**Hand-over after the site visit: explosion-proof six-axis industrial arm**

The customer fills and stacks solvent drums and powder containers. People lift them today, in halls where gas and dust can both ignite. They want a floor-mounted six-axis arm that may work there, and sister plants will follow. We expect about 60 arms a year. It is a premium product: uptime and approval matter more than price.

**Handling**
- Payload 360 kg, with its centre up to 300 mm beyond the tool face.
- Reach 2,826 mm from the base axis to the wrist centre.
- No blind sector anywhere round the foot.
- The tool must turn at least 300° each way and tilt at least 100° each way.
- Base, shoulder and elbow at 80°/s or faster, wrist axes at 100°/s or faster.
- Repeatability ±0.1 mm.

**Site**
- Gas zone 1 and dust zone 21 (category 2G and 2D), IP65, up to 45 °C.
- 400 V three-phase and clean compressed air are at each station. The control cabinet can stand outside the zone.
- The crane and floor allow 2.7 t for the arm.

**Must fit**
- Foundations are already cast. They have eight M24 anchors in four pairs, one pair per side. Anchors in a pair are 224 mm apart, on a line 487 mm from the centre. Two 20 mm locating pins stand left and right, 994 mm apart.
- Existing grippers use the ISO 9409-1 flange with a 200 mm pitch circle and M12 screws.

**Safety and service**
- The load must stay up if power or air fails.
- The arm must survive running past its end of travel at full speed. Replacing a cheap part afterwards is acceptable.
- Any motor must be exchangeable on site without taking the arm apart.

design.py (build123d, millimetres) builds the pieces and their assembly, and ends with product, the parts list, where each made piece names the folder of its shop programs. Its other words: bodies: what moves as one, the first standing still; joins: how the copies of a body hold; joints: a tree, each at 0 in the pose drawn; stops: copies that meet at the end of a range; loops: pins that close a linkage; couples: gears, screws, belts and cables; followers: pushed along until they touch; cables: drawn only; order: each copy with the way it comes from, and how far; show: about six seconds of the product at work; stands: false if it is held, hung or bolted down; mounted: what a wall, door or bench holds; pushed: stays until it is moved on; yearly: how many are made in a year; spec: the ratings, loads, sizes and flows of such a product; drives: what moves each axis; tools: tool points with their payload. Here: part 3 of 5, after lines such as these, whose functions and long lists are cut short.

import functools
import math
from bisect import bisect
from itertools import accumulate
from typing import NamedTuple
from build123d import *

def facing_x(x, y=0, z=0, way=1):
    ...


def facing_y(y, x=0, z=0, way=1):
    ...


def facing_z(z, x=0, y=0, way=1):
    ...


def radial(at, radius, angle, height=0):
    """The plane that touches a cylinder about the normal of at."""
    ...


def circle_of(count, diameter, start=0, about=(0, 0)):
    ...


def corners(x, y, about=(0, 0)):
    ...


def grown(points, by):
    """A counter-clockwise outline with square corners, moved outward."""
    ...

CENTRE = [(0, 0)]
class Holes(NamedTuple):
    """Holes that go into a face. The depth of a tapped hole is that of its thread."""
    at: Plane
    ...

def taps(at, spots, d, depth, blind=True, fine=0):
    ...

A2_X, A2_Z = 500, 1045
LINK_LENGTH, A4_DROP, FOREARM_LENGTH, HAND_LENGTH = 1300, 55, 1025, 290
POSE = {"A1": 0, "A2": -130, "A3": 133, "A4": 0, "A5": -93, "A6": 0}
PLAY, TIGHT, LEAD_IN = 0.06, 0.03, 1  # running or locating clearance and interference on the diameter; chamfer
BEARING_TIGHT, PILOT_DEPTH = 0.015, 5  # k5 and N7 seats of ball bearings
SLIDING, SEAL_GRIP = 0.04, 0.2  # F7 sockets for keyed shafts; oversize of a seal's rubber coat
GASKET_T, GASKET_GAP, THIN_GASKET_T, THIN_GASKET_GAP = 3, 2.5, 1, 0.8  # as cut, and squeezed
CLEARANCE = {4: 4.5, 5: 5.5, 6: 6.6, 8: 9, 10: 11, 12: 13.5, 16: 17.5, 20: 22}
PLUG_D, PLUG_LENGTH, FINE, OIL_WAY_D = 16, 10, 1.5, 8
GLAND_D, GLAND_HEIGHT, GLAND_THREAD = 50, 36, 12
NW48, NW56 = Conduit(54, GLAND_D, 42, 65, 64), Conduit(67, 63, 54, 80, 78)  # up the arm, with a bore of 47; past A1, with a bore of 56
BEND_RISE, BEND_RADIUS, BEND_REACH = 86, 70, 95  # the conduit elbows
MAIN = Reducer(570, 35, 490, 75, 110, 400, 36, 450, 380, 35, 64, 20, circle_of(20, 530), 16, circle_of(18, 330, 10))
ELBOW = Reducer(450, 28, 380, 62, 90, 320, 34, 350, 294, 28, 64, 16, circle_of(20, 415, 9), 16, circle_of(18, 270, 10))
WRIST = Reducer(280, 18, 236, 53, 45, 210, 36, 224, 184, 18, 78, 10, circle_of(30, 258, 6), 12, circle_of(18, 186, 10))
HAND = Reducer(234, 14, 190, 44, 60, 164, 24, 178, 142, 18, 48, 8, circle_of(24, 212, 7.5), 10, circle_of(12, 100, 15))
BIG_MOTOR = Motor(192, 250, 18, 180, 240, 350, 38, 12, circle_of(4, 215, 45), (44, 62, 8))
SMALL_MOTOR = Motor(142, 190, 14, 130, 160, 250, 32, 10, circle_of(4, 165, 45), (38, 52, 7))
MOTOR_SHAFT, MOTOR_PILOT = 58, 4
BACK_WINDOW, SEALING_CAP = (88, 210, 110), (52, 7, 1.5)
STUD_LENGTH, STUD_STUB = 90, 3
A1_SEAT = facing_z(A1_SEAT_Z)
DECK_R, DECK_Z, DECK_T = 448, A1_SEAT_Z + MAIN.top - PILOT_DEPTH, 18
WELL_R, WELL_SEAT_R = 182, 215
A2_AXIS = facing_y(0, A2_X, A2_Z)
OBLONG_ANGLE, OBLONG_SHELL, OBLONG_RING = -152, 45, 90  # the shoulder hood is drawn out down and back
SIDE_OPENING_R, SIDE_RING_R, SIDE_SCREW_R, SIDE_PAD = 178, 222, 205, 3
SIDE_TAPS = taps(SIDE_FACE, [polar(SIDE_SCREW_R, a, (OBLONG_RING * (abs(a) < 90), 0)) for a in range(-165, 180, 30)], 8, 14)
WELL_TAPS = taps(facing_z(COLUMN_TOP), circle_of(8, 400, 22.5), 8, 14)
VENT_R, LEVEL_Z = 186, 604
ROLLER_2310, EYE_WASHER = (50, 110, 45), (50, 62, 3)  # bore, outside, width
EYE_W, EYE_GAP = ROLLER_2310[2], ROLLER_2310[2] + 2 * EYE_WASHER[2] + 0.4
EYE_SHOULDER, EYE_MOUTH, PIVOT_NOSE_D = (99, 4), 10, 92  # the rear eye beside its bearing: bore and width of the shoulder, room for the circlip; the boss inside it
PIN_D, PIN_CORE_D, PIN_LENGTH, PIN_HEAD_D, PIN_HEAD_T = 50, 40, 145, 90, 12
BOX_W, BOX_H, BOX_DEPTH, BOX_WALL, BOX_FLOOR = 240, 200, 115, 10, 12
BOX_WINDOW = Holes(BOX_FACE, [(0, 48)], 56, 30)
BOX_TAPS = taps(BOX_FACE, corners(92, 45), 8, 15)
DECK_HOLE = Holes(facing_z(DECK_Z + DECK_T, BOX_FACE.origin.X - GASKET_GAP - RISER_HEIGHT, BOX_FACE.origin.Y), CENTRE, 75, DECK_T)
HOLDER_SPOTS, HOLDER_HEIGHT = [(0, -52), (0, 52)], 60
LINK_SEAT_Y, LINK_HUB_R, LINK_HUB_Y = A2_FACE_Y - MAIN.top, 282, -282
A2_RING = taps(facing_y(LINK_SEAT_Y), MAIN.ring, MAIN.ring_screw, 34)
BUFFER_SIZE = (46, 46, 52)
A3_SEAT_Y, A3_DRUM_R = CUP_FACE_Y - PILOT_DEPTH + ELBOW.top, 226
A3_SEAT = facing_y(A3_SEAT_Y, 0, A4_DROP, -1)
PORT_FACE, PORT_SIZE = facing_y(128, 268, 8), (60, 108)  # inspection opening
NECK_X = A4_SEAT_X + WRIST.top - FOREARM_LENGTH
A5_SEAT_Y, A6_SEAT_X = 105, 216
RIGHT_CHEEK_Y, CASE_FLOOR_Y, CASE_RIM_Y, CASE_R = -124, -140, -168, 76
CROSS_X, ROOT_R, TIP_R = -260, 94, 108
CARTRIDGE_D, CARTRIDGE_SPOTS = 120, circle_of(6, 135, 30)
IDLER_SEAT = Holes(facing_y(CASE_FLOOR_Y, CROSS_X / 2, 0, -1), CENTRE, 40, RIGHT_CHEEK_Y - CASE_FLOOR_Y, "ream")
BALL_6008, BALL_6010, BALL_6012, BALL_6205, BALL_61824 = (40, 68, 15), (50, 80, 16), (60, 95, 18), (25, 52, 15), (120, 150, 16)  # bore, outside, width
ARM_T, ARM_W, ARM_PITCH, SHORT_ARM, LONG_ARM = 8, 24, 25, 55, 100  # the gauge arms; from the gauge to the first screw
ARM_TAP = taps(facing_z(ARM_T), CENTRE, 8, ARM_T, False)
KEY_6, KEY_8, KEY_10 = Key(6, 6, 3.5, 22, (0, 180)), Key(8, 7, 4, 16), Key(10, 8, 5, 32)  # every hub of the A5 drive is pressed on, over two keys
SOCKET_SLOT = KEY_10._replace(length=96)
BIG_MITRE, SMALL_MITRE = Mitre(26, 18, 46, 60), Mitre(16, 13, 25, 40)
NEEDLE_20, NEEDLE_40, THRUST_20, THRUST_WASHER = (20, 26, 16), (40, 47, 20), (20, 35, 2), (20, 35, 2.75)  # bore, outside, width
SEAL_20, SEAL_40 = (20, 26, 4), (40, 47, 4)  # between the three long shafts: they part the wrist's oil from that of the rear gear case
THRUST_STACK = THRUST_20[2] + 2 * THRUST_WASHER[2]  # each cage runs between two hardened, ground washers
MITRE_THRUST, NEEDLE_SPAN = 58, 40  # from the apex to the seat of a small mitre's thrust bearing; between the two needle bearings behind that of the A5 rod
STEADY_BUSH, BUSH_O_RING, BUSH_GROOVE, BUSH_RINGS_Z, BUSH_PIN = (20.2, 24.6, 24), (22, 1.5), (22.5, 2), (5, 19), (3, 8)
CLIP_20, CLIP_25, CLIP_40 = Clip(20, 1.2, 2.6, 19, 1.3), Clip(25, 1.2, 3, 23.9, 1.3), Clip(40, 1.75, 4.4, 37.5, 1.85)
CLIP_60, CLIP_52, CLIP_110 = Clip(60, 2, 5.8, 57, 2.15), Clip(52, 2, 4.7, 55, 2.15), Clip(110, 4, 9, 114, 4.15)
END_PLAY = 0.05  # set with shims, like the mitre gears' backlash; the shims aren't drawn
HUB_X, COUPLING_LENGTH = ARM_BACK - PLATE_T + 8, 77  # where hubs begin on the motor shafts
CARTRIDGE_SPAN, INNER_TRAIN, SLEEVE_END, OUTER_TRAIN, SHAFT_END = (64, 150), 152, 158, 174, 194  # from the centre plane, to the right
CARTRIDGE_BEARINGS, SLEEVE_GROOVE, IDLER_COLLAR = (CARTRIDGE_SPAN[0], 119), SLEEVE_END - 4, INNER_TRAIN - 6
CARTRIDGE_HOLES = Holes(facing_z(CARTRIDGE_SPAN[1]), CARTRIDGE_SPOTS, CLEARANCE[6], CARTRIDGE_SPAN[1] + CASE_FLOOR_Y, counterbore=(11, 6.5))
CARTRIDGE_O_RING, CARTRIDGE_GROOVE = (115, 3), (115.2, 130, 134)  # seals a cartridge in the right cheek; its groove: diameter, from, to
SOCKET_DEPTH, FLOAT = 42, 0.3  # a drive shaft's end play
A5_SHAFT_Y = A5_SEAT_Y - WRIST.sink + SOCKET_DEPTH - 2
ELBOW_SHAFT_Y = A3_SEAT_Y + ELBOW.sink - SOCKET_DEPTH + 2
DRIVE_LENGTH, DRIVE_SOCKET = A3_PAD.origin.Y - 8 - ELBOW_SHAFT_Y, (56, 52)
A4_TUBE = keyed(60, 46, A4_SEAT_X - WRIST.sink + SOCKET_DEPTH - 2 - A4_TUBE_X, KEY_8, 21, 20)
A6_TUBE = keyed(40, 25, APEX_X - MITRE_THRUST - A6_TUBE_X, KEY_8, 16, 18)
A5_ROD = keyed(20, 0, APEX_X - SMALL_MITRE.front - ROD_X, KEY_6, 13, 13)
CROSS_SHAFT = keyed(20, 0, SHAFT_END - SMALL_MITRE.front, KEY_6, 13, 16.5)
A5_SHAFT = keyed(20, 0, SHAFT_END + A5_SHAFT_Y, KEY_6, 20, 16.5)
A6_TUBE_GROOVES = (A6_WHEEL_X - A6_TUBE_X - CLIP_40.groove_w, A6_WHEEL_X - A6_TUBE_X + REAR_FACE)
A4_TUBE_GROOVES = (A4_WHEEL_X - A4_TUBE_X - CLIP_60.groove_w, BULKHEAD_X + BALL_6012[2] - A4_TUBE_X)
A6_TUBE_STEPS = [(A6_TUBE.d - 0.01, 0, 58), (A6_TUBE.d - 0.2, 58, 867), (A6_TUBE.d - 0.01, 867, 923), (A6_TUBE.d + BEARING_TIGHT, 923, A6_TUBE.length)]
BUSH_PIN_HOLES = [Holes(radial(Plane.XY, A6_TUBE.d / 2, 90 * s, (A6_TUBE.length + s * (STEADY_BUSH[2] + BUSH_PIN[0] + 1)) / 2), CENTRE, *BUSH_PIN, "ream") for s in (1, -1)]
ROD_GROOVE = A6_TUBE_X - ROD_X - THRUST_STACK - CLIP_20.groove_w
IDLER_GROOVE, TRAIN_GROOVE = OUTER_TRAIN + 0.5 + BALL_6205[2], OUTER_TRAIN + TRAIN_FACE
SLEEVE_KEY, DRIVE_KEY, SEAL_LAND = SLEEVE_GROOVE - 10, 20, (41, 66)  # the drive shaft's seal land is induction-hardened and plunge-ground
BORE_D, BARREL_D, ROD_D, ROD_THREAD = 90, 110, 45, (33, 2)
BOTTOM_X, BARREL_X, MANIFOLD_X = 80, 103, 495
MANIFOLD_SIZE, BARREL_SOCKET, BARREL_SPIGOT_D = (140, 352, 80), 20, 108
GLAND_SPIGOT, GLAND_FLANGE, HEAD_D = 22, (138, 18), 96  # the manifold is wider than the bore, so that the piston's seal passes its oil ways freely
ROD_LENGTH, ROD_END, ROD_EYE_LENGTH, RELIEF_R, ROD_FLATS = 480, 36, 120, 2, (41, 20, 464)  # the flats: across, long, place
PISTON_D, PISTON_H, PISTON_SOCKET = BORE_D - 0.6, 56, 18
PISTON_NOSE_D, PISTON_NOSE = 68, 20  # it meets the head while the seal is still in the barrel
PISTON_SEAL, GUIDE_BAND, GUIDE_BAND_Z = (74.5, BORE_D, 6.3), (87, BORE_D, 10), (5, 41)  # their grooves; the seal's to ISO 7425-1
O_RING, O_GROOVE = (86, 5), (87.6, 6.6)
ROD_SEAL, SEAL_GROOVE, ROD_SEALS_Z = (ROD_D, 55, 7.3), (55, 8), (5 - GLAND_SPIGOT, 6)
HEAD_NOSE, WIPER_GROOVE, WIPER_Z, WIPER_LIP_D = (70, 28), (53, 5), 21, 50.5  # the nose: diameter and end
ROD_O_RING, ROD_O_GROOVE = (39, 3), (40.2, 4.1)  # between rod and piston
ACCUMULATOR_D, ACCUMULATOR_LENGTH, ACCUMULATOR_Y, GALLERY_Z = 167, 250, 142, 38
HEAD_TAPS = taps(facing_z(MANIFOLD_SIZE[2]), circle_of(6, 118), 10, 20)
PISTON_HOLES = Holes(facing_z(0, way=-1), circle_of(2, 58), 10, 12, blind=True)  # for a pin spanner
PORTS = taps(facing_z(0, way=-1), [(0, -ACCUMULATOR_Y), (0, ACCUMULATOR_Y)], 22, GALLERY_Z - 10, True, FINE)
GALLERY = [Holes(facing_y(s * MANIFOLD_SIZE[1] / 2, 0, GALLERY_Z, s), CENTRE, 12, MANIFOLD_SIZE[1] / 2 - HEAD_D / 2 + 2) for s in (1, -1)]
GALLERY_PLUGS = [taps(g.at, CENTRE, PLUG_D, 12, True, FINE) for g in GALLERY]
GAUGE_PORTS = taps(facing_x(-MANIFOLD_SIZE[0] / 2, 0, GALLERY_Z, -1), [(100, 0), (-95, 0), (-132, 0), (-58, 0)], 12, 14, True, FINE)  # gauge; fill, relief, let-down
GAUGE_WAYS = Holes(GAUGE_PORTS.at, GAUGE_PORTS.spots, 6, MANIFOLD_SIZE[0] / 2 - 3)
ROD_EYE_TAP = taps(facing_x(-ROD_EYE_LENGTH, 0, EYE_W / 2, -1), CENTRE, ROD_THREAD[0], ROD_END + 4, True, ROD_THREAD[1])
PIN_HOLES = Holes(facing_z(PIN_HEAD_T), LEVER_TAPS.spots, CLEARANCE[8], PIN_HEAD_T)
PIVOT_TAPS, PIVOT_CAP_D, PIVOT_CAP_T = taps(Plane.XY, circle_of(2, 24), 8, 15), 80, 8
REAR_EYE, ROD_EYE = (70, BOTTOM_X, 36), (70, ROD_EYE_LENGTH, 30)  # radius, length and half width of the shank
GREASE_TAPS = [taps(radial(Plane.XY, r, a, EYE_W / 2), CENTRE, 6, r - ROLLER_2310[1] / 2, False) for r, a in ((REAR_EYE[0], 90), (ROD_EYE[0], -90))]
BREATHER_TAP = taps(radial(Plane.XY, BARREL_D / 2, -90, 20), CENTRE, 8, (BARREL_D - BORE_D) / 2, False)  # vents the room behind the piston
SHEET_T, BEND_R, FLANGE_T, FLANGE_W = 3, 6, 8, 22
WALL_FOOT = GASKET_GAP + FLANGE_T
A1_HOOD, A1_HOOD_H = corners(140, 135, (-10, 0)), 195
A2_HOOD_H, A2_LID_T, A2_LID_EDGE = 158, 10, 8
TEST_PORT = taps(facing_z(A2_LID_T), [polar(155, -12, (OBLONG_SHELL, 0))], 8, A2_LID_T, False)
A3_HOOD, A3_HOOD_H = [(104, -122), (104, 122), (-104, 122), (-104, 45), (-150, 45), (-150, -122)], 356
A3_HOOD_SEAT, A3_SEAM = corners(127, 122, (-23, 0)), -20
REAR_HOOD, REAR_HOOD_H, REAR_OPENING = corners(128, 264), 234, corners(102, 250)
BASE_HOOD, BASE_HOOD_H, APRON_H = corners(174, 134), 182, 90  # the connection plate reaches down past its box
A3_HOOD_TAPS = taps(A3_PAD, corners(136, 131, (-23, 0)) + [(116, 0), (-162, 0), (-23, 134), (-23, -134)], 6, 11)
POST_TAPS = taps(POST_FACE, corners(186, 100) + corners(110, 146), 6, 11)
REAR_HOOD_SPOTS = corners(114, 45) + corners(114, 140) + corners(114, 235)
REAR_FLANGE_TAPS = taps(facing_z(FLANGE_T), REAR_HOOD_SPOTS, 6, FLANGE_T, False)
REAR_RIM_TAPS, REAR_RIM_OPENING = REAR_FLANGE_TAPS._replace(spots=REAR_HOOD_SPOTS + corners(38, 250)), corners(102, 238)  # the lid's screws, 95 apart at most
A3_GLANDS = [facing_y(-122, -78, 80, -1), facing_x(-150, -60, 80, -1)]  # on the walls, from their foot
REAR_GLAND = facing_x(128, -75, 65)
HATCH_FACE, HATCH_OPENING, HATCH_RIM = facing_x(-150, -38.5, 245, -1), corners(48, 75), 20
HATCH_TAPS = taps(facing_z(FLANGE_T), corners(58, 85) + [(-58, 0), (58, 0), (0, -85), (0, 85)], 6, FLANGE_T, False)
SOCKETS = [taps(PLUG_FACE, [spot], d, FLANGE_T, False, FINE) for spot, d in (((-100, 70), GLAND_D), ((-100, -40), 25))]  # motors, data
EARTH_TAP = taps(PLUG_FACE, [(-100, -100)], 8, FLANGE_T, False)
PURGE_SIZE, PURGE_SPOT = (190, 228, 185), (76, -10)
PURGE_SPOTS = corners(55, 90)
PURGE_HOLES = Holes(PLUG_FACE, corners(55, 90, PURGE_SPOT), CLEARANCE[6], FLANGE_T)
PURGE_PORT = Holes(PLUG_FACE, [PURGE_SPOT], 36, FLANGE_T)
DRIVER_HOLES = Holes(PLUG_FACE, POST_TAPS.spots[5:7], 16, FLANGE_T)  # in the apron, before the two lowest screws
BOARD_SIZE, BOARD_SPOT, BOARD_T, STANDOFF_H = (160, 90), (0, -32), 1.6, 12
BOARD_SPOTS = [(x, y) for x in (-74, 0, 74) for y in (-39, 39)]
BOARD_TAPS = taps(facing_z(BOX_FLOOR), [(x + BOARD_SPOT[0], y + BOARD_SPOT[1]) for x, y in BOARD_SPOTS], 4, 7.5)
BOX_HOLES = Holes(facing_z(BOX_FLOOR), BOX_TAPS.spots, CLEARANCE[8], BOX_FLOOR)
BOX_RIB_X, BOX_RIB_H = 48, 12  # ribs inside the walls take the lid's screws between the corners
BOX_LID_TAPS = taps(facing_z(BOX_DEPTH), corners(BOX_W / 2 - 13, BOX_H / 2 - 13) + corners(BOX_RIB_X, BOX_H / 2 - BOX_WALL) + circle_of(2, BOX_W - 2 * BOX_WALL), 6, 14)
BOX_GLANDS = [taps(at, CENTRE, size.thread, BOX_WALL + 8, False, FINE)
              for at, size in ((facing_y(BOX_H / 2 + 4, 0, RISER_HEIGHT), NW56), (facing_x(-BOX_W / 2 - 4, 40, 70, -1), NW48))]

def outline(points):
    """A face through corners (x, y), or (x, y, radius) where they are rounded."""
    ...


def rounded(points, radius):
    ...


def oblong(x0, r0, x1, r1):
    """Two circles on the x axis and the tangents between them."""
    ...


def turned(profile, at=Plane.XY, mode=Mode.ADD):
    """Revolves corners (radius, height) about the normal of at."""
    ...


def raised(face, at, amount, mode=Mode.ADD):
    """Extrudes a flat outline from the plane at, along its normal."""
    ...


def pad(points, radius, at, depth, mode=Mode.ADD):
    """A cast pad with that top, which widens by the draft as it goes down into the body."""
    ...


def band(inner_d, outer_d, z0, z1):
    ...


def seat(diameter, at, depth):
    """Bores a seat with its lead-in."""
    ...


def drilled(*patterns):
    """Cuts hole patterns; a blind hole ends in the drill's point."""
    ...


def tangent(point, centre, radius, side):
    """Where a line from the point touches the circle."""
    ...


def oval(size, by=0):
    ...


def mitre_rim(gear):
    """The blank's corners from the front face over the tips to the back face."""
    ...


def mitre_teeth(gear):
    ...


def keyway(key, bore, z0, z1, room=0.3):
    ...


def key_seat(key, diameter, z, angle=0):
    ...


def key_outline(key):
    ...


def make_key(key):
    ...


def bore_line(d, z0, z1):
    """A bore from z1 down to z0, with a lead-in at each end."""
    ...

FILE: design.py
def small_mitre_profile():
    end = MITRE_THRUST - THRUST_STACK - END_PLAY
    return [*mitre_rim(SMALL_MITRE), (17.5, SMALL_MITRE.back), (17.5, end), *bore_line(A5_ROD.d - TIGHT, SMALL_MITRE.front, end)]


def make_small_mitre_gear():
    with BuildPart() as gear:
        turned(small_mitre_profile())
        keyway(KEY_6, A5_ROD.d, 0, MITRE_THRUST)
        mitre_teeth(SMALL_MITRE)
    return gear.part


def big_mitre_profile():
    """Its bore is a light fit, which leaves the needle bearing under it free."""
    end = CROSS_X - NECK_X
    return [*mitre_rim(BIG_MITRE), (29, BIG_MITRE.back), (29, end - 4), (25.5, end), *bore_line(A6_TUBE.d, BIG_MITRE.front, end)]


def make_big_mitre_gear():
    with BuildPart() as gear:
        turned(big_mitre_profile())
        keyway(KEY_8, A6_TUBE.d, 0, CROSS_X - NECK_X)
        mitre_teeth(BIG_MITRE)
    return gear.part


def mitre_sleeve_profile():
    r, shoulder, pocket = (A6_TUBE.d + BEARING_TIGHT) / 2, CARTRIDGE_SPAN[0], THRUST_WASHER[1] / 2 + 1
    return [*mitre_rim(BIG_MITRE), (r + 4, BIG_MITRE.back), (r + 4, shoulder), (r, shoulder), (r, SLEEVE_END - 0.5), (r - 0.5, SLEEVE_END),
            *bore_line(NEEDLE_20[1] - TIGHT, MITRE_THRUST, SLEEVE_END), (pocket, MITRE_THRUST), (pocket, BIG_MITRE.front)]


def clip_groove(clip, z):
    span = (clip.groove_d, clip.d + 2) if clip.groove_d < clip.d else (clip.d - 2, clip.groove_d)
    turned(band(*span, z, z + clip.groove_w), mode=Mode.SUBTRACT)


def make_mitre_sleeve():
    with BuildPart() as gear:
        turned(mitre_sleeve_profile())
        clip_groove(CLIP_40, SLEEVE_GROOVE)
        raised(key_outline(KEY_8), key_seat(KEY_8, A6_TUBE.d, SLEEVE_KEY), KEY_8.h, Mode.SUBTRACT)
        mitre_teeth(BIG_MITRE)
    return gear.part


def shaft_profile(s):
    """The tubes carry ball bearings, and are ground to k5."""
    r = (s.d + (BEARING_TIGHT if s.bore else 0)) / 2
    return [(s.bore / 2, 0), (r - 0.4, 0), (r, 0.4), (r, s.length - 0.4), (r - 0.4, s.length), (s.bore / 2, s.length)]


def plain_shaft(s):
    turned(shaft_profile(s))
    for z in s.keys_at:
        for angle in s.key.angles:
            raised(key_outline(s.key), key_seat(s.key, s.d, z, angle), s.key.h, Mode.SUBTRACT)


def make_a4_tube():
    with BuildPart() as tube:
        plain_shaft(A4_TUBE)
        turned(band(0, NEEDLE_40[1] - TIGHT, 0, NEEDLE_40[2]), mode=Mode.SUBTRACT)
        turned(band(0, SEAL_40[1], A4_TUBE.length - SEAL_40[2], A4_TUBE.length), mode=Mode.SUBTRACT)
        for z in A4_TUBE_GROOVES:
            clip_groove(CLIP_60, z)
    return tube.part


A6_TUBE_SEATS = [(0, NEEDLE_20[2]), (A6_TUBE.length - NEEDLE_SPAN - NEEDLE_20[2] - SEAL_20[2], A6_TUBE.length)]


def make_a6_tube():
    with BuildPart() as tube:
        plain_shaft(A6_TUBE)
        for d, z0, z1 in A6_TUBE_STEPS[:-1]:
            turned(band(d, A6_TUBE.d + 2, z0, z1), mode=Mode.SUBTRACT)
        for span in A6_TUBE_SEATS:
            turned(band(0, NEEDLE_20[1] - TIGHT, *span), mode=Mode.SUBTRACT)
        for z in A6_TUBE_GROOVES:
            clip_groove(CLIP_40, z)
        drilled(*BUSH_PIN_HOLES)
    return tube.part


def steady_bush_profile():
    bore, outside, length = STEADY_BUSH
    return [(outside / 2 - 0.5, 0), (outside / 2, 0.5), (outside / 2, length - 0.5), (outside / 2 - 0.5, length), *bore_line(bore, 0, length)]


def make_steady_bush():
    with BuildPart() as bush:
        turned(steady_bush_profile())
        for z in BUSH_RINGS_Z:
            ring_groove(*BUSH_GROOVE, z)
    return bush.part


def make_a5_rod():
    with BuildPart() as rod:
        plain_shaft(A5_ROD)
        clip_groove(CLIP_20, ROD_GROOVE)
    return rod.part


def make_cross_shaft():
    with BuildPart() as shaft:
        plain_shaft(CROSS_SHAFT)
        clip_groove(CLIP_20, TRAIN_GROOVE - SMALL_MITRE.front)
    return shaft.part


def make_a5_shaft():
    with BuildPart() as shaft:
        plain_shaft(A5_SHAFT)
        clip_groove(CLIP_20, TRAIN_GROOVE + A5_SHAFT_Y)
    return shaft.part


def drive_shaft_profile():
    r, end, (outside, depth) = BIG_MOTOR.shaft_d / 2, DRIVE_LENGTH, DRIVE_SOCKET
    return [(0, 0), (r - 1, 0), (r, 1), (r, end - depth - 18), (outside / 2, end - depth - 4), (outside / 2, end - 1), (outside / 2 - 1, end),
            (r + 1, end), (r + SLIDING / 2, end - 1), (r + SLIDING / 2, end - depth), (12.5, end - depth), (0, end - depth - 7.5)]


def make_drive_shaft():
    """Floats between motor and reducer on A1 and A3; the motor's key enters the slot in its socket."""
    with BuildPart() as shaft:
        turned(drive_shaft_profile())
        raised(key_outline(KEY_10), key_seat(KEY_10, BIG_MOTOR.shaft_d, DRIVE_KEY), KEY_10.h, Mode.SUBTRACT)
        raised(key_outline(SOCKET_SLOT), key_seat(KEY_10, BIG_MOTOR.shaft_d, DRIVE_LENGTH), 20, Mode.SUBTRACT)
    return shaft.part


def cartridge_profile():
    (z0, z1), r, seat_r = CARTRIDGE_SPAN, (CARTRIDGE_D - 0.02) / 2, (BALL_6008[1] - BEARING_TIGHT) / 2
    return [(seat_r + 1, z0), (r - 1.5, z0), (r, z0 + 4), (r, -CASE_FLOOR_Y), (CASE_R - 1, -CASE_FLOOR_Y), (CASE_R - 1, z1), (seat_r + 1, z1), (seat_r, z1 - 1),
            (seat_r, CARTRIDGE_BEARINGS[1]), (seat_r - 3, CARTRIDGE_BEARINGS[1]), (seat_r - 3, z0 + BALL_6008[2]), (seat_r, z0 + BALL_6008[2]), (seat_r, z0 + 1)]


def make_cartridge():
    """Holds a mitre sleeve's two bearings; the front one is also the swing housing's trunnion."""
    with BuildPart() as cartridge:
        turned(cartridge_profile())
        turned(band(CARTRIDGE_GROOVE[0], CARTRIDGE_D + 2, *CARTRIDGE_GROOVE[1:]), mode=Mode.SUBTRACT)
        drilled(CARTRIDGE_HOLES)
    return cartridge.part


def idler_pin_profile():
    foot, r, z0, end = IDLER_SEAT.d / 2 + TIGHT, (BALL_6205[0] + BEARING_TIGHT) / 2, -RIGHT_CHEEK_Y + 1, IDLER_GROOVE + 4
    return [(0, z0), (foot - 1, z0), (foot, z0 + 1), (foot, -CASE_FLOOR_Y), (24, -CASE_FLOOR_Y), (24, IDLER_COLLAR), (r + 3, IDLER_COLLAR),
            (r + 3, INNER_TRAIN + 0.5), (r, INNER_TRAIN + 0.5), (r, end - 1), (r - 1, end), (0, end)]


def make_idler_pin():
    with BuildPart() as pin:
        turned(idler_pin_profile())
        clip_groove(CLIP_25, IDLER_GROOVE)
    return pin.part


def idler_spacer_profile():
    height = OUTER_TRAIN - INNER_TRAIN - BALL_6205[2]
    return [(15.5, 0), (15.5, height), *bore_line(BALL_6205[0] + 0.2, 0, height)]


def make_idler_spacer():
    with BuildPart() as spacer:
        turned(idler_spacer_profile())
    return spacer.part


# ---------------------------------------------------------------- counterbalance

def eye_outline(radius, length, half):
    """An eye round the origin with a shank toward -x."""
    low, high = tangent((-length, -half), (0, 0), radius, 1), tangent((-length, half), (0, 0), radius, -1)
    with BuildSketch() as eye:
        with BuildLine():
            Polyline(high, (-length, half), (-length, -half), low)
            ThreePointArc(low, (radius, 0), high)
        make_face()
    return eye.face()


def make_rear_eye():
    """It hangs on an overhung pin, so its bearing lies between a shoulder and a circlip; the seat is bored after welding."""
    with BuildPart() as eye:
        raised(eye_outline(*REAR_EYE), facing_z(-EYE_MOUTH), EYE_MOUTH + EYE_W + EYE_SHOULDER[1])
        Hole(EYE_SHOULDER[0] / 2)
        seat(ROLLER_2310[1] - TIGHT, facing_z(-EYE_MOUTH, way=-1), EYE_MOUTH + EYE_W)
        clip_groove(CLIP_110, -CLIP_110.groove_w)
        drilled(GREASE_TAPS[0])
    return eye.part


def make_rod_eye():
    with BuildPart() as eye:
        raised(eye_outline(*ROD_EYE), Plane.XY, EYE_W)
        seat(ROLLER_2310[1] - TIGHT, facing_z(EYE_W), EYE_W)
        drilled(ROD_EYE_TAP, GREASE_TAPS[1])
    return eye.part


def bottom_profile():
    t, r = BARREL_X - BOTTOM_X, BORE_D / 2 - 0.1
    return [(0, 0), (BARREL_D / 2 - 1, 0), (BARREL_D / 2, 1), (BARREL_D / 2, t - 4), (BARREL_D / 2 - 4, t), (r, t), (r, t + 9), (r - 1, t + 10), (0, t + 10)]


def make_cylinder_bottom():
    with BuildPart() as bottom:
        turned(bottom_profile())
    return bottom.part


BARREL_LENGTH = MANIFOLD_X + BARREL_SOCKET - BARREL_X


def barrel_profile():
    """Its spigot is turned true to the bore, whose mouth has a lead-in for the piston's seal."""
    r, outside, spigot, end = BORE_D / 2, BARREL_D / 2, (BARREL_SPIGOT_D - SLIDING) / 2, BARREL_LENGTH
    return [(r, 0), (outside, 0), (outside, end - BARREL_SOCKET - 2), (spigot, end - BARREL_SOCKET - 1), (spigot, end - 1), (spigot - 1, end), (r + 1.5, end), (r, end - 4)]


def make_barrel():
    with BuildPart() as barrel:
        turned(barrel_profile())
        drilled(BREATHER_TAP)
    return barrel.part


def manifold_outline():
    return rounded(corners(MANIFOLD_SIZE[0] / 2, MANIFOLD_SIZE[1] / 2), 30)


def make_manifold():
    """Joins the rod side of the piston to both accumulators, the gauge and the three valves; nothing can shut the relief valve off."""
    with BuildPart() as manifold:
        raised(manifold_outline(), Plane.XY, MANIFOLD_SIZE[2])
        seat(HEAD_D, HEAD_TAPS.at, MANIFOLD_SIZE[2])
        seat(BARREL_SPIGOT_D, PORTS.at, BARREL_SOCKET)
        drilled(HEAD_TAPS, PORTS, GAUGE_PORTS, *GALLERY_PLUGS)
        drilled(*GALLERY)
        drilled(GAUGE_WAYS)
    return manifold.part


def head_profile():
    r, rod, nose, lip, (d, t) = (HEAD_D - PLAY) / 2, (ROD_D + 0.1) / 2, HEAD_NOSE[0] / 2, WIPER_LIP_D / 2, GLAND_FLANGE
    z0, z1 = -GLAND_SPIGOT, HEAD_NOSE[1]
    return [(rod + 0.5, z0), (r - 1, z0), (r, z0 + 2), (r, 0), (d / 2, 0), (d / 2, t - 1), (d / 2 - 1, t), (nose, t), (nose, z1 - 1), (nose - 1, z1), (lip, z1),
            (lip, WIPER_Z), (rod, WIPER_Z), (rod, z0 + 0.5)]


HEAD_GROOVES = [(d, z, z + width) for (d, width), z in ((SEAL_GROOVE, ROD_SEALS_Z[0]), (SEAL_GROOVE, ROD_SEALS_Z[1]), (WIPER_GROOVE, WIPER_Z))]
HEAD_HOLES = Holes(facing_z(GLAND_FLANGE[1]), HEAD_TAPS.spots, CLEARANCE[10], GLAND_FLANGE[1])


def ring_groove(root_d, width, z):
    turned(band(root_d, HEAD_D + 2, z - width / 2, z + width / 2), mode=Mode.SUBTRACT)


def make_cylinder_head():
    with BuildPart() as head:
        turned(head_profile())
        ring_groove(*O_GROOVE, -GLAND_SPIGOT / 2)
        for groove in HEAD_GROOVES:
            turned(band(0, *groove), mode=Mode.SUBTRACT)
        drilled(HEAD_HOLES)
    return head.part


def piston_profile(bore=ROD_THREAD[0]):
    """The rod's end is centred and sealed in its socket."""
    r, socket, floor = PISTON_D / 2, (ROD_D + PLAY) / 2, PISTON_H - PISTON_SOCKET
    nose, top = PISTON_NOSE_D / 2, PISTON_H + PISTON_NOSE
    return [(bore / 2, 0), (r - 1, 0), (r, 2), (r, PISTON_H - 2), (r - 1, PISTON_H), (nose, PISTON_H), (nose, top - 1), (nose - 1, top), (socket + 1, top),
            (socket, top - 2.5), (socket, floor), (bore / 2, floor)]


PISTON_GROOVES = [(PISTON_SEAL[0], PISTON_SEAL[2], PISTON_H / 2), *((GUIDE_BAND[0], GUIDE_BAND[2], z + GUIDE_BAND[2] / 2) for z in GUIDE_BAND_Z)]


def make_piston():
    with BuildPart() as piston:
        turned(piston_profile())
        for groove in PISTON_GROOVES:
            ring_groove(*groove)
        drilled(PISTON_HOLES)
    return piston.part


def rod_profile():
    r, end = ROD_THREAD[0] / 2, ROD_LENGTH + ROD_END
    return [(0, -ROD_END), (r - 1.5, -ROD_END), (r, 1.5 - ROD_END), (r, 0), (ROD_D / 2 - 0.5, 0), (ROD_D / 2, 0.5), (ROD_D / 2, ROD_LENGTH - 2),
            (ROD_D / 2 - 0.6, ROD_LENGTH), (r, ROD_LENGTH), (r, end - 1.5), (r - 1.5, end), (0, end)]


ROD_RELIEFS = [(ROD_THREAD[0] - 3, z) for z in (-RELIEF_R, ROD_LENGTH + RELIEF_R)]


def make_piston_rod():
    """Piston and eye go on with thread locker and 700 N m, which preloads both threads above the greatest pull."""
    with BuildPart() as rod:
        turned(rod_profile())
        for d, z in ROD_RELIEFS:
            revolve(Pos(0, 0, z) * (Plane.XZ * oblong(d / 2 + RELIEF_R, RELIEF_R, ROD_D, RELIEF_R)), Axis.Z, mode=Mode.SUBTRACT)
        ring_groove(*ROD_O_GROOVE, PISTON_SOCKET / 2)
        for angle in (0, 180):
            raised(outline(corners(ROD_FLATS[1] / 2, ROD_D / 2)), radial(Plane.XY, ROD_FLATS[0] / 2, angle, ROD_FLATS[2]), 5, Mode.SUBTRACT)
    return rod.part


def pivot_pin_profile():
    r = PIN_D / 2
    return [(0, -PIN_LENGTH), (r - 1, -PIN_LENGTH), (r, 3 - PIN_LENGTH), (r, -1), (r - 1, 0), (0, 0)]


def make_pivot_pin():
    """Goes chilled into the column and stays there; the counterbalance comes off when its cap is undone."""
    with BuildPart() as pin:
        turned(pivot_pin_profile())
        drilled(PIVOT_TAPS)
    return pin.part


def make_pivot_cap():
    return cut_plate(Face(Wire.make_circle(PIVOT_CAP_D / 2)), PIVOT_CAP_T, None, PIVOT_TAPS.spots, CLEARANCE[8])


def lever_pin_profile():
    r, head = PIN_D / 2, PIN_HEAD_D / 2
    return [(0, -PIN_LENGTH), (r - 1, -PIN_LENGTH), (r, 3 - PIN_LENGTH), (r, 0), (head, 0), (head, PIN_HEAD_T - 2), (head - 2, PIN_HEAD_T), (0, PIN_HEAD_T)]


def make_lever_pin():
    with BuildPart() as pin:
        turned(lever_pin_profile())
        drilled(PIN_HOLES)
    return pin.part


# ---------------------------------------------------------------- hoods and boxes

def bent_wall(path, height, glands=()):
    """Sheet that stands on z = 0; path is its outer face, counter-clockwise."""
    outer, inner = [], []
    for k, p in enumerate(path):
        ways = [(Vector(b) - Vector(a)).normalized() for a, b in zip(path[max(k - 1, 0):k + 1], path[max(k, 1):k + 2])]
        q = Vector(p) + sum((Vector(-w.Y, w.X) for w in ways), Vector()) * SHEET_T
        radii = [(), ()] if len(ways) == 1 else [(BEND_R + SHEET_T,), (BEND_R,)][::round(ways[0].cross(ways[1]).Z)]
        outer.append((*p, *radii[0]))
        inner.append((q.X, q.Y, *radii[1]))
    with BuildPart() as wall:
        raised(outline(outer + inner[::-1]), Plane.XY, height)
        for at in glands:
            drilled(Holes(at, CENTRE, GLAND_D + 0.5, SHEET_T))
    return wall.part


def half_of(box):
    """The channel that makes the +x half of a box's walls."""
    middle = (box[0][0] + box[2][0]) / 2
    return [(middle, box[0][1]), box[0], box[1], (middle, box[1][1])]


def cut_plate(outer, thickness, opening=None, spots=(), d=0):
    with BuildPart() as plate:
        with BuildSketch():
            add(outer)
            if opening:
                add(opening, mode=Mode.SUBTRACT)
            if spots:
                with Locations(*spots):
                    Circle(d / 2, mode=Mode.SUBTRACT)
        extrude(amount=thickness, dir=(0, 0, 1))
    return plate.part


def lid_of(box):
    return rounded(box, BEND_R + SHEET_T)


def opening_of(box):
    return rounded(grown(box, -SHEET_T - 1), BEND_R)


def make_a1_hood_wall():
    return bent_wall(half_of(A1_HOOD), A1_HOOD_H)


def make_a1_hood_lid():
    return cut_plate(lid_of(A1_HOOD), SHEET_T)


def make_a1_hood_flange(thickness=FLANGE_T):
    return cut_plate(Face(Wire.make_circle(WELL_SEAT_R)), thickness, opening_of(A1_HOOD), WELL_TAPS.spots, CLEARANCE[8])


def make_a1_gasket():
    return make_a1_hood_flange(GASKET_T)


def a2_shell(by=0):
    return oblong(0, SIDE_OPENING_R + by, OBLONG_SHELL, SIDE_OPENING_R + by)


def make_a2_hood_shell():
    return cut_plate(a2_shell(SHEET_T), A2_HOOD_H, a2_shell())


def make_a2_hood_lid():
    with BuildPart() as lid:
        raised(a2_shell(SHEET_T), Plane.XY, A2_LID_T)
        fillet(lid.edges().group_by(Axis.Z)[-1], A2_LID_EDGE)
        drilled(TEST_PORT)
    return lid.part


def make_a2_hood_flange(thickness=FLANGE_T):
    return cut_plate(oblong(0, SIDE_RING_R, OBLONG_RING, SIDE_RING_R), thickness, a2_shell(-1), SIDE_TAPS.spots, CLEARANCE[8])


def make_a2_gasket():
    return make_a2_hood_flange(GASKET_T)


A3_FRONT_PATH = [(A3_SEAM, A3_HOOD[0][1]), *A3_HOOD[:2], (A3_SEAM, A3_HOOD[1][1])]
A3_BACK_PATH = [A3_FRONT_PATH[-1], *A3_HOOD[2:], A3_FRONT_PATH[0]]


def make_a3_hood_front():
    return bent_wall(A3_FRONT_PATH, A3_HOOD_H)


def make_a3_hood_back():
    with BuildPart() as wall:
        add(bent_wall(A3_BACK_PATH, A3_HOOD_H, A3_GLANDS))
        raised(hatch_opening(), HATCH_FACE, -SHEET_T, Mode.SUBTRACT)
        drilled(Holes(HATCH_FACE, HATCH_TAPS.spots, 7, SHEET_T))
    return wall.part


def hatch_opening(by=0):
    return rounded(grown(HATCH_OPENING, by), 10)


def make_hatch_frame():
    with BuildPart() as frame:
        add(cut_plate(hatch_opening(HATCH_RIM), FLANGE_T, hatch_opening()))
        drilled(HATCH_TAPS)
    return frame.part


def make_hatch_gasket():
    return cut_plate(hatch_opening(HATCH_RIM), GASKET_T, hatch_opening(), HATCH_TAPS.spots, 7)


def make_hatch():
    return cut_plate(hatch_opening(HATCH_RIM), SHEET_T, None, HATCH_TAPS.spots, 7)


def make_a3_hood_lid():
    return cut_plate(lid_of(A3_HOOD), SHEET_T)


def make_a3_hood_flange(thickness=FLANGE_T):
    return cut_plate(rounded(grown(A3_HOOD_SEAT, FLANGE_W), 20), thickness, opening_of(A3_HOOD), A3_HOOD_TAPS.spots, 7)


def make_a3_gasket():
    return make_a3_hood_flange(GASKET_T)


def make_rear_hood_wall():
    return bent_wall(half_of(REAR_HOOD), REAR_HOOD_H, [REAR_GLAND])


def make_rear_hood_lid():
    return cut_plate(lid_of(REAR_HOOD), FLANGE_T, None, REAR_RIM_TAPS.spots, 7)


def make_rear_lid_gasket():
    return cut_plate(lid_of(REAR_HOOD), GASKET_T, rounded(REAR_RIM_OPENING, 20), REAR_RIM_TAPS.spots, 7)


def make_rear_hood_rim():
    with BuildPart() as rim:
        add(cut_plate(lid_of(REAR_HOOD), FLANGE_T, rounded(REAR_RIM_OPENING, 20)))
        drilled(REAR_RIM_TAPS)
    return rim.part


def make_rear_hood_flange():
    with BuildPart() as flange:
        add(cut_plate(lid_of(REAR_HOOD), FLANGE_T, rounded(REAR_OPENING, 20)))
        drilled(REAR_FLANGE_TAPS)
    return flange.part


def make_rear_gasket():
    return cut_plate(lid_of(REAR_HOOD), GASKET_T, rounded(REAR_OPENING, 20), REAR_HOOD_SPOTS, 7)


def make_connection_box_wall():
    return bent_wall(half_of(BASE_HOOD), BASE_HOOD_H)


def make_connection_plate():
    with BuildPart() as plate:
        raised(lid_of([(x, y + APRON_H * (y > 0)) for x, y in BASE_HOOD]), Plane.XY, FLANGE_T)
        drilled(PURGE_HOLES, PURGE_PORT, DRIVER_HOLES, EARTH_TAP, *SOCKETS)
    return plate.part


def make_connection_box_flange(thickness=FLANGE_T):
    return cut_plate(rounded(grown(BASE_HOOD, FLANGE_W), 20), thickness, opening_of(BASE_HOOD), POST_TAPS.spots, 7)


def make_connection_gasket():
    return make_connection_box_flange(GASKET_T)


def make_controller_gasket():
    port = Face(Wire.make_circle(PURGE_PORT.d / 2))
    return cut_plate(rounded(corners(PURGE_SIZE[0] / 2, PURGE_SIZE[1] / 2), 6), GASKET_T, port, PURGE_SPOTS, 7)


def box_room(by=0):
    """The resolver box's inside; its cut corners and its ribs leave metal for the lid screws."""
    x, y, cut, h = BOX_W / 2 - BOX_WALL + by, BOX_H / 2 - BOX_WALL + by, 20, BOX_RIB_H
    half = [(x, cut - y, 12), (x, -h, 4), (x - h, 0, 8), (x, h, 4), (x, y - cut, 12), (x - cut, y, 12),
            *(p for u in (BOX_RIB_X, -BOX_RIB_X) for p in ((u + h, y, 4), (u, y - h, 8), (u - h, y, 4))), (cut - x, y, 12)]
    return outline(half + [(-u, -v, r) for u, v, r in half])


@functools.cache
def box_skin():
    with BuildPart() as skin:
        pad(corners(BOX_W / 2, BOX_H / 2), 14, facing_z(BOX_DEPTH), BOX_DEPTH)
        for gland in BOX_GLANDS:
            (x, y, z), half = gland.at.origin, gland.d / 2 + 9
            raised(outline([(0, -half - 3), (z + half, -half), (z + half, half), (0, half + 3)]), Plane((x, y, 0), (0, 0, 1), gland.at.z_dir), -10)
        loft([facing_z(BOX_FLOOR) * box_room(-2), facing_z(BOX_DEPTH) * box_room(1)], ruled=True, mode=Mode.SUBTRACT)
    return skin.part

def make_resolver_box():
    with BuildPart() as box:
        add(box_skin())
        drilled(BOX_WINDOW._replace(at=BOX_HOLES.at), BOX_HOLES, BOARD_TAPS, BOX_LID_TAPS, *BOX_GLANDS)
    return box.part


def make_box_seat_gasket():
    window = Pos(BOX_WINDOW.spots[0]) * Face(Wire.make_circle(BOX_WINDOW.d / 2))
    return cut_plate(rounded(corners(BOX_W / 2, BOX_H / 2), 14), GASKET_T, window, BOX_TAPS.spots, CLEARANCE[8])


def make_resolver_box_lid():
    return cut_plate(rounded(corners(BOX_W / 2, BOX_H / 2), 14), FLANGE_T, None, BOX_LID_TAPS.spots, 7)


def make_resolver_box_gasket():
    return cut_plate(rounded(corners(BOX_W / 2, BOX_H / 2), 14), GASKET_T, box_room(1), BOX_LID_TAPS.spots, 7)


def make_resolver_board():
    return cut_plate(outline(corners(BOARD_SIZE[0] / 2, BOARD_SIZE[1] / 2)), BOARD_T, None, BOARD_SPOTS, 4.3)


# ---------------------------------------------------------------- bought: reducers and motors

def main_bearing_heights(r):
    return 8 - r.sink, r.top - r.head_t - r.race_w


def case_top(r):
    return r.top - PILOT_DEPTH - 4


def oil_holes(r, z):
    """The open crank bores, by which oil passes from the back up to that height."""
    return Holes(facing_z(-r.sink, way=-1), circle_of(3, r.input_d + 28, 180), OIL_WAY_D, r.sink + z)


def make_case(r):
    low, high = main_bearing_heights(r)
    body, race, lip = (r.body_d - PLAY) / 2, r.race_d / 2, r.input_d / 2 + 0.5
    with BuildPart() as case:
        turned([(lip, -r.sink), (body - 1, -r.sink), (body, 1 - r.sink), (body, 0), (r.flange_d / 2, 0), (r.flange_d / 2, r.flange_t), (body, r.flange_t),
                (body, case_top(r)), (race, case_top(r)), (race, high), (r.core_d / 2 + 3, high), (r.core_d / 2 + 3, low + r.race_w), (race, low + r.race_w),
                (race, 3 - r.sink), (lip, 3 - r.sink)])
        drilled(Holes(facing_z(r.flange_t), r.ring, CLEARANCE[r.ring_screw], r.flange_t), oil_holes(r, 0))
        if r is WRIST:
            inside, outside, angle = BACK_WINDOW
            window = revolve(Plane.XZ * outline(band(inside, outside, -r.sink, 3 - r.sink)), Axis.Z, angle, mode=Mode.PRIVATE)
            with PolarLocations(0, 3, 60 - angle / 2):
                add(window, mode=Mode.SUBTRACT)
    return case.part


def carrier_taps(r):
    motor = [taps(facing_z(r.top), BIG_MOTOR.holes, BIG_MOTOR.screw, 38)] if r is MAIN else []
    return [taps(facing_z(r.top), r.carrier, r.carrier_screw, 2 * r.carrier_screw + 2), *motor]


def input_top(r):
    return r.top - 8 if r is MAIN else 15


def make_carrier(r):
    bore, core, head, under = r.input_d / 2 + END_PLAY, r.core_d / 2, (r.carrier_d - PLAY) / 2, r.top - r.head_t + END_PLAY
    if r is MAIN:  # takes the motor's pilot
        centre = [(BIG_MOTOR.pilot_d / 2, r.top), (BIG_MOTOR.pilot_d / 2, r.top - 6), (bore, r.top - 6)]
    elif r is WRIST:  # hollow, with a bearing seat
        seat_r, floor = (BALL_6008[1] - BEARING_TIGHT) / 2, r.top - BALL_6008[2]
        centre = [(seat_r, r.top), (seat_r, floor), (seat_r - 3, floor), (seat_r - 3, input_top(r) + 1), (bore, input_top(r) + 1)]
    elif r is HAND:  # bored through, with the sealing cap's seat
        seat_r, floor = SEALING_CAP[0] / 2, r.top - SEALING_CAP[1] - LEAD_IN
        centre = [(seat_r + LEAD_IN, r.top), (seat_r, r.top - LEAD_IN), (seat_r, floor), (bore, floor)]
    else:
        centre = [(0, r.top), (0, input_top(r) + 1), (bore, input_top(r) + 1)]
    with BuildPart() as carrier:
        turned([(bore, 4 - r.sink), (core + 10, 4 - r.sink), (core + 10, 8 - r.sink - END_PLAY), (core, 8 - r.sink - END_PLAY), (core, under), (head, under),
                (head, r.top - 1), (head - 1, r.top), *centre, (bore, 10 + END_PLAY), (bore + 5, 10 + END_PLAY), (bore + 5, -END_PLAY), (bore, -END_PLAY)])
        drilled(*carrier_taps(r), oil_holes(r, r.top if r in (MAIN, WRIST) else 0))
        if r is MAIN:  # the vent port for an upright axis: from a crank bore and from under the seal to the face; on A2 the column shuts it
            drilled(Holes(facing_x(-head, 0, r.top - 25, -1), CENTRE, OIL_WAY_D, head - r.input_d / 2 - 8))
            drilled(Holes(facing_z(r.top), [(-VENT_R, 0)], OIL_WAY_D - 1, 25))
    return carrier.part


def make_input(r, socket_d, key, play, through_d=0):
    """The input sleeve, with a keyed socket toward what drives it."""
    floor = A3_SEAT_Y - ELBOW_SHAFT_Y + FLOAT if r is ELBOW else SOCKET_DEPTH - r.sink
    z0, z1 = (r.top - MOTOR_SHAFT - FLOAT, input_top(r)) if r is MAIN else (-r.sink, floor)
    with BuildPart() as sleeve:
        turned(band(through_d, r.input_d, -r.sink, input_top(r)))
        turned(band(r.input_d, r.input_d + 8, 0, 10))
        turned(band(0, socket_d + play, z0, z1), mode=Mode.SUBTRACT)
        keyway(key, socket_d, z0, z1)
    return sleeve.part


def make_hand_input():
    shoulder, tip = CROSS_X - NECK_X - A6_SEAT_X, BIG_MITRE.front - A6_SEAT_X
    with BuildPart() as shaft:
        turned(band(0, HAND.input_d, shoulder, input_top(HAND)))
        turned(band(0, HAND.input_d + 8, 0, 10))
        turned(band(0, A6_TUBE.d + BEARING_TIGHT, tip, shoulder))
        raised(key_outline(KEY_8), key_seat(KEY_8, A6_TUBE.d, (tip + shoulder) / 2), KEY_8.h)
    return shaft.part


def make_ring(bore, outside, width, play=PLAY):
    """A needle bearing, main bearing, thrust cage, washer or spacer."""
    with BuildPart() as ring:
        turned(band(bore + play, outside, 0, width))
    return ring.part


def make_circlip(clip):
    way = 1 if clip.groove_d < clip.d else -1
    inner, outer = sorted([(clip.groove_d / 2, 0), (clip.groove_d / 2 + 0.75 * way * clip.widest, way * clip.widest / 4)])
    with BuildPart() as ring:
        with BuildSketch():
            for (radius, x), mode in ((outer, Mode.ADD), (inner, Mode.SUBTRACT)):
                with Locations((x, 0)):
                    Circle(radius, mode=mode)
            with Locations((-clip.d / 2, 0)):
                Rectangle(10, clip.d / 10, mode=Mode.SUBTRACT)
        extrude(amount=clip.t)
    return ring.part


def make_lip_seal(bore, outside, width, grip=0):
    """The lip is drawn free, inside the shaft that spreads it."""
    r, wall = bore / 2, (outside - bore) / 8
    lip = r - 0.45 * wall
    with BuildPart() as seal:
        turned([(r + wall, width), (lip, width / 2), (lip, width / 4), (r + wall, width / 4), (r + 2 * wall, width - wall), (outside / 2 - wall, width - wall),
                (outside / 2 - wall, 0), ((outside + grip) / 2, 0), ((outside + grip) / 2, width)])
    return seal.part


def make_sealing_cap():
    d, width, wall = SEALING_CAP
    r = (d + SEAL_GRIP) / 2
    with BuildPart() as cap:
        turned([(r - wall, 0), (r - 0.5, 0), (r, 1), (r, width), (0, width), (0, width - wall), (r - wall, width - wall)])
    return cap.part


def make_wiper():
    """Its lip is drawn free, inside the rod that spreads it."""
    r, outside, width = ROD_D / 2, (WIPER_GROOVE[0] + SEAL_GRIP) / 2, WIPER_GROOVE[1] - 0.2
    with BuildPart() as wiper:
        turned([(r + 0.5, 0), (outside, 0), (outside, width), (r + 2.4, width), (r + 0.3, 8), (r - 0.4, 8), (r + 0.5, width)])
    return wiper.part


def make_piston_seal():
    """Its sliding ring is drawn free, a little larger than the bore."""
    root, bore, width = PISTON_SEAL
    with BuildPart() as seal:
        turned([(root / 2, 0.8), (bore / 2 - 2.5, 0.8), (bore / 2 - 2.5, 0.1), (bore / 2 - 0.2, 0.1), (bore / 2 + 1, width / 2), (bore / 2 - 0.2, width - 0.1),
                (bore / 2 - 2.5, width - 0.1), (bore / 2 - 2.5, width - 0.8), (root / 2, width - 0.8)])
    return seal.part


def make_race(bore, outside, width, inner):
    r = bore / 2 + 0.21 * (outside - bore) + (0 if inner else 0.03)
    ridge = [(r, width), (r, 0.75 * width), (r + 0.2 * width, width / 2), (r, 0.25 * width), (r, 0)]
    edge = bore / 2 if inner else outside / 2
    with BuildPart() as race:
        turned([(edge, 0), (edge, width), *ridge])
    return race.part


def motor_plugs(m):
    """The mouths of the power and the resolver socket, which look toward the flange."""
    return [(m.side / 2 + 10, y, m.stack + 25) for y in (-16, 16)]


def make_stator(m):
    journal, cap = m.shaft_d / 2 + 3 + PLAY / 2, m.side / 2 - 15
    with BuildPart() as stator:
        with BuildSketch():
            Rectangle(m.side, m.side)
            Circle(m.corner_d / 2, mode=Mode.INTERSECT)
        extrude(amount=m.flange_t)
        with BuildSketch():
            RegularPolygon(m.side / 2 - 3, 8, major_radius=False, rotation=22.5)
        extrude(amount=m.stack)
        turned([(0, m.stack), (cap, m.stack), (cap, m.length, 6), (0, m.length)])
        turned(band(0, m.pilot_d - PLAY, -MOTOR_PILOT, 0))
        for x, y, z in motor_plugs(m):
            turned(band(0, 24, 0, 45), facing_z(z, x, y))
            turned(band(0, 20, cap - 8, x), facing_x(0, y, z + 32))
        turned([(0, -MOTOR_PILOT), (journal, -MOTOR_PILOT), (journal, 30), (0.28 * m.side + 1, 30), (0.28 * m.side + 1, m.stack - 20), (journal, m.stack - 20),
                (journal, m.stack), (cap - 6, m.stack), (cap - 6, m.stack + m.brake_w + 5), (32, m.stack + m.brake_w + 5), (32, m.length - 8),
                (0, m.length - 8)], mode=Mode.SUBTRACT)
        turned(band(0, m.seal[1], -MOTOR_PILOT, m.seal[2] - MOTOR_PILOT), mode=Mode.SUBTRACT)  # seat of the seal that keeps the gear oil out
        drilled(Holes(facing_z(m.flange_t), m.holes, CLEARANCE[m.screw], m.flange_t))
    return stator.part


def make_rotor(m):
    r, pack = m.shaft_d / 2, 0.28 * m.side
    with BuildPart() as rotor:
        turned([(0, -MOTOR_SHAFT), (r - 1, -MOTOR_SHAFT), (r, 1 - MOTOR_SHAFT), (r, -8), (r + 3, -8), (r + 3, 30 + END_PLAY), (pack, 30 + END_PLAY),
                (pack, m.stack - 20 - END_PLAY), (r + 3, m.stack - 20 - END_PLAY), (r + 3, m.stack + m.brake_w + 2), (10, m.stack + m.brake_w + 2),
                (10, m.length - 12), (0, m.length - 12)])
        raised(key_outline(KEY_10), key_seat(KEY_10, m.shaft_d, -MOTOR_SHAFT / 2 - 4), KEY_10.h)
    return rotor.part


def make_brake(m):
    with BuildPart() as brake:
        turned(band(m.shaft_d + 7, m.side - 42, m.stack, m.stack + m.brake_w))
    return brake.part


def make_resolver(m):
    with BuildPart() as resolver:
        turned(band(21, 64, m.stack + m.brake_w + 10, m.stack + m.brake_w + 35))
    return resolver.part


def make_coupling():
    with BuildPart() as coupling:
        step, wide, narrow = MOTOR_SHAFT - 7, (SMALL_MOTOR.shaft_d - TIGHT) / 2, (A5_ROD.d - TIGHT) / 2
        turned([(wide, 0), (28, 0), (28, COUPLING_LENGTH), (narrow, COUPLING_LENGTH), (narrow, step), (wide, step)])
        keyway(KEY_10, SMALL_MOTOR.shaft_d, 0, step)
        keyway(KEY_6, A5_ROD.d, step, COUPLING_LENGTH)
    return coupling.part


# ---------------------------------------------------------------- bought: screws and fittings

HEADS = {4: (7, 3), 6: (10, 5), 8: (13, 6), 10: (16, 8), 12: (18, 10), 16: (24, 14), 20: (30, 17)}  # ISO 4762: head and socket


def hexagon(across_flats):
    return outline(circle_of(6, across_flats / math.cos(math.pi / 6)))


@functools.cache
def make_screw(d, length):
    head, socket = HEADS[d]
    with BuildPart() as screw:
        turned([(0, -length), (d / 2, -length), (d / 2, 0), (head / 2, 0), (head / 2, 0.9 * d), (head / 2 - 0.1 * d, d), (0, d)])
        raised(hexagon(socket), facing_z(d), -0.55 * d, Mode.SUBTRACT)
    return screw.part


def make_stud():
    with BuildPart() as stud:
        turned(band(0, 20, -STUD_LENGTH, 0))
    return stud.part


def make_nut(d, across_flats, height):
    with BuildPart() as nut:
        raised(hexagon(across_flats), Plane.XY, height)
        Hole(d / 2)
    return nut.part


def make_fitting(d, thread, across_flats, body_d, height):
    """A screw-in fitting: thread below z = 0, a hexagon, and a round body."""
    with BuildPart() as fitting:
        turned([(0, -thread), (d / 2, -thread), (d / 2, 0), (body_d / 2, 0), (body_d / 2, height, body_d / 12), (0, height)])
        raised(hexagon(across_flats), Plane.XY, height / 3)
    return fitting.part


def make_gland(size):
    with BuildPart() as gland:
        add(make_fitting(size.thread, GLAND_THREAD, size.flats, size.body_d, GLAND_HEIGHT))
        Hole(size.bore / 2)
        seat(size.d, facing_z(GLAND_HEIGHT), 20)
    return gland.part


def make_elbow(size):
    start, mouth = BEND_RISE - BEND_RADIUS, facing_x(BEND_REACH, 0, BEND_RISE)
    with BuildPart() as elbow:
        add(make_fitting(size.thread, GLAND_THREAD, size.flats, size.body_d, start + 5))
        Hole(size.bore / 2)
        with BuildSketch(facing_z(start)):
            Circle(size.d / 2 + 2)
            Circle(size.bore / 2 + 1, mode=Mode.SUBTRACT)
        revolve(axis=Axis((BEND_RADIUS, 0, start), (0, 1, 0)), revolution_arc=90)
        turned(band(size.d, size.body_d, BEND_RADIUS - BEND_REACH, 0), mouth)
    return elbow.part


def make_grommet():
    r, bore = (DECK_HOLE.d + SEAL_GRIP) / 2, NW56.d / 2
    with BuildPart() as grommet:
        turned([(bore + 2, -DECK_T - 2), (r + 1, -DECK_T - 2), (r + 1, -DECK_T), (r, -DECK_T), (r, 0), (r + 5, 0), (r + 5, 4, 2), (bore, 4), (bore, 6 - DECK_T)])
    return grommet.part


def make_plug(d=PLUG_D):
    with BuildPart() as plug:
        turned(band(0, d, -PLUG_LENGTH, 0))
        raised(hexagon(d / 2), Plane.XY, -5, Mode.SUBTRACT)
    return plug.part


def make_filler_plug():
    with BuildPart() as plug:
        turned([(0, -PLUG_LENGTH), (PLUG_D / 2, -PLUG_LENGTH), (PLUG_D / 2, 0), (10.5, 0), (10.5, 3), (0, 3)])
        raised(hexagon(17), Plane.XY, 9)
    return plug.part


def make_zero_gauge():
    with BuildPart() as gauge:
        add(make_fitting(ARM_TAP.d, ARM_T, 17, 16, 20))
        turned([(0, -ARM_T - 3), (2, -ARM_T - 1), (2, 0), (0, 0)])
    return gauge.part


def make_buffer():
    with BuildPart() as block:
        raised(rounded(corners(BUFFER_SIZE[0] / 2, BUFFER_SIZE[1] / 2), 4), Plane.XY, BUFFER_SIZE[2])
        drilled(Holes(facing_z(BUFFER_SIZE[2]), CENTRE, CLEARANCE[10], BUFFER_SIZE[2], counterbore=(20, BUFFER_SIZE[2] - 10)))
    return block.part


def make_bumper():
    with BuildPart() as bumper:
        turned([(0, -10), (3, -10), (3, 0), (15, 0), (15, 7, 2), (0, 7)])
    return bumper.part


def make_holder():
    with BuildPart() as holder:
        raised(rounded(corners(22, 64), 8), Plane.XY, 10)
        raised(outline(corners(18, 25)), Plane.XY, HOLDER_HEIGHT)
        r = NW48.d / 2 + 1
        turned([(r, -25), (41, -25, 3), (41, -6), (37, -6), (37, 6), (41, 6), (41, 25, 3), (r, 25)], facing_x(0, 0, HOLDER_HEIGHT))
        turned(band(0, 2 * r, -25, 25), facing_x(0, 0, HOLDER_HEIGHT), Mode.SUBTRACT)
        drilled(Holes(facing_z(10), HOLDER_SPOTS, CLEARANCE[8], 10))
    return holder.part


def make_port_cap():
    with BuildPart() as cap:
        raised(oval(PORT_SIZE), Plane.XY, 5)
        raised(oval(PORT_SIZE, -5.8), Plane.XY, -10)
    return cap.part


def make_accumulator():
    r = ACCUMULATOR_D / 2
    with BuildPart() as vessel:
        turned([(0, -16), (PORTS.d / 2, -16), (PORTS.d / 2, 0), (18, 0), (18, 18), (r, 18, 55), (r, ACCUMULATOR_LENGTH - 16, 60),
                (14, ACCUMULATOR_LENGTH - 16), (14, ACCUMULATOR_LENGTH), (0, ACCUMULATOR_LENGTH)])
        raised(hexagon(41), Plane.XY, 14)
    return vessel.part


def make_pressure_gauge():
    with BuildPart() as gauge:
        turned([(0, -10), (6, -10), (6, 0), (9, 0), (9, 10), (32, 10), (32, 36, 3), (0, 36)])
    return gauge.part


PURGE_TAPS = taps(facing_z(0, way=-1), PURGE_SPOTS, 6, 12)


def make_purge_controller():
    w, h, depth = PURGE_SIZE
    with BuildPart() as unit:
        raised(rounded(corners(w / 2, h / 2), 6), Plane.XY, depth - 15)
        raised(rounded(corners(w / 2 + 2, h / 2 + 2), 8), facing_z(depth - 15), 15)
        turned(band(12, 21, 0, 25), facing_y(h / 2, -65, 120))  # air inlet, G1/2, pointing down
        turned(band(10, 24, 0, 25), facing_y(h / 2, -65, 50))  # Ex e gland of its own supply and release contacts
        drilled(PURGE_TAPS)
    return unit.part


# ---------------------------------------------------------------- where things stand

BASE = Pos(0, 0, STUD_STUB) * Rot(0, 0, -90)  # the robot faces -y
COLUMN = BASE * Rot(0, 0, POSE["A1"])
LINK = COLUMN * Pos(A2_X, 0, A2_Z) * Rot(0, POSE["A2"], 0)
ARM = LINK * Pos(LINK_LENGTH, 0, 0) * Rot(0, POSE["A3"], 0) * Pos(0, 0, -A4_DROP)
FORK = ARM * Pos(FOREARM_LENGTH, 0, 0) * Rot(POSE["A4"], 0, 0)
SWING = FORK * Rot(0, POSE["A5"], 0)


def on(frame, at, lift=0, turn=0):
    return frame * at.location * Pos(0, 0, lift) * Rot(0, 0, turn)


def up(frame, z):
    return frame * Pos(0, 0, z)


def point(frame, p=(0, 0, 0)):
    return [round(v, 4) for v in (frame * Pos(*p)).position]


def heading(frame, v=(0, 0, 1)):
    return [round(c, 6) for c in ((frame * Pos(*v)).position - frame.position).normalized()]


def fitted(frame, holes, piece, lift=0):
    """A copy in each hole of a pattern, or of several."""
    return [frame * place * piece for h in (holes if isinstance(holes, list) else [holes]) for place in h.places(lift)]


def keys_of(frame, s):
    return [on(frame, key_seat(s.key, s.d, z, angle)) * make_key(s.key) for z in s.keys_at for angle in s.key.angles]


def both_halves(frame, box):
    return [up(frame, WALL_FOOT), frame * Pos(box[0][0] + box[2][0], 0, WALL_FOOT) * Rot(0, 0, 180)]


FLIP = Rot(180, 0, 0)
MAIN_UNITS = [on(BASE, A1_SEAT), on(LINK, A2_RING.at)]
MAIN_CARRIERS = [on(COLUMN, A1_SEAT), on(COLUMN, A2_AXIS, LINK_SEAT_Y)]
ELBOW_UNIT, ELBOW_CARRIER = on(ARM, A3_SEAT), on(LINK, facing_y(A3_SEAT_Y, LINK_LENGTH, 0, -1))
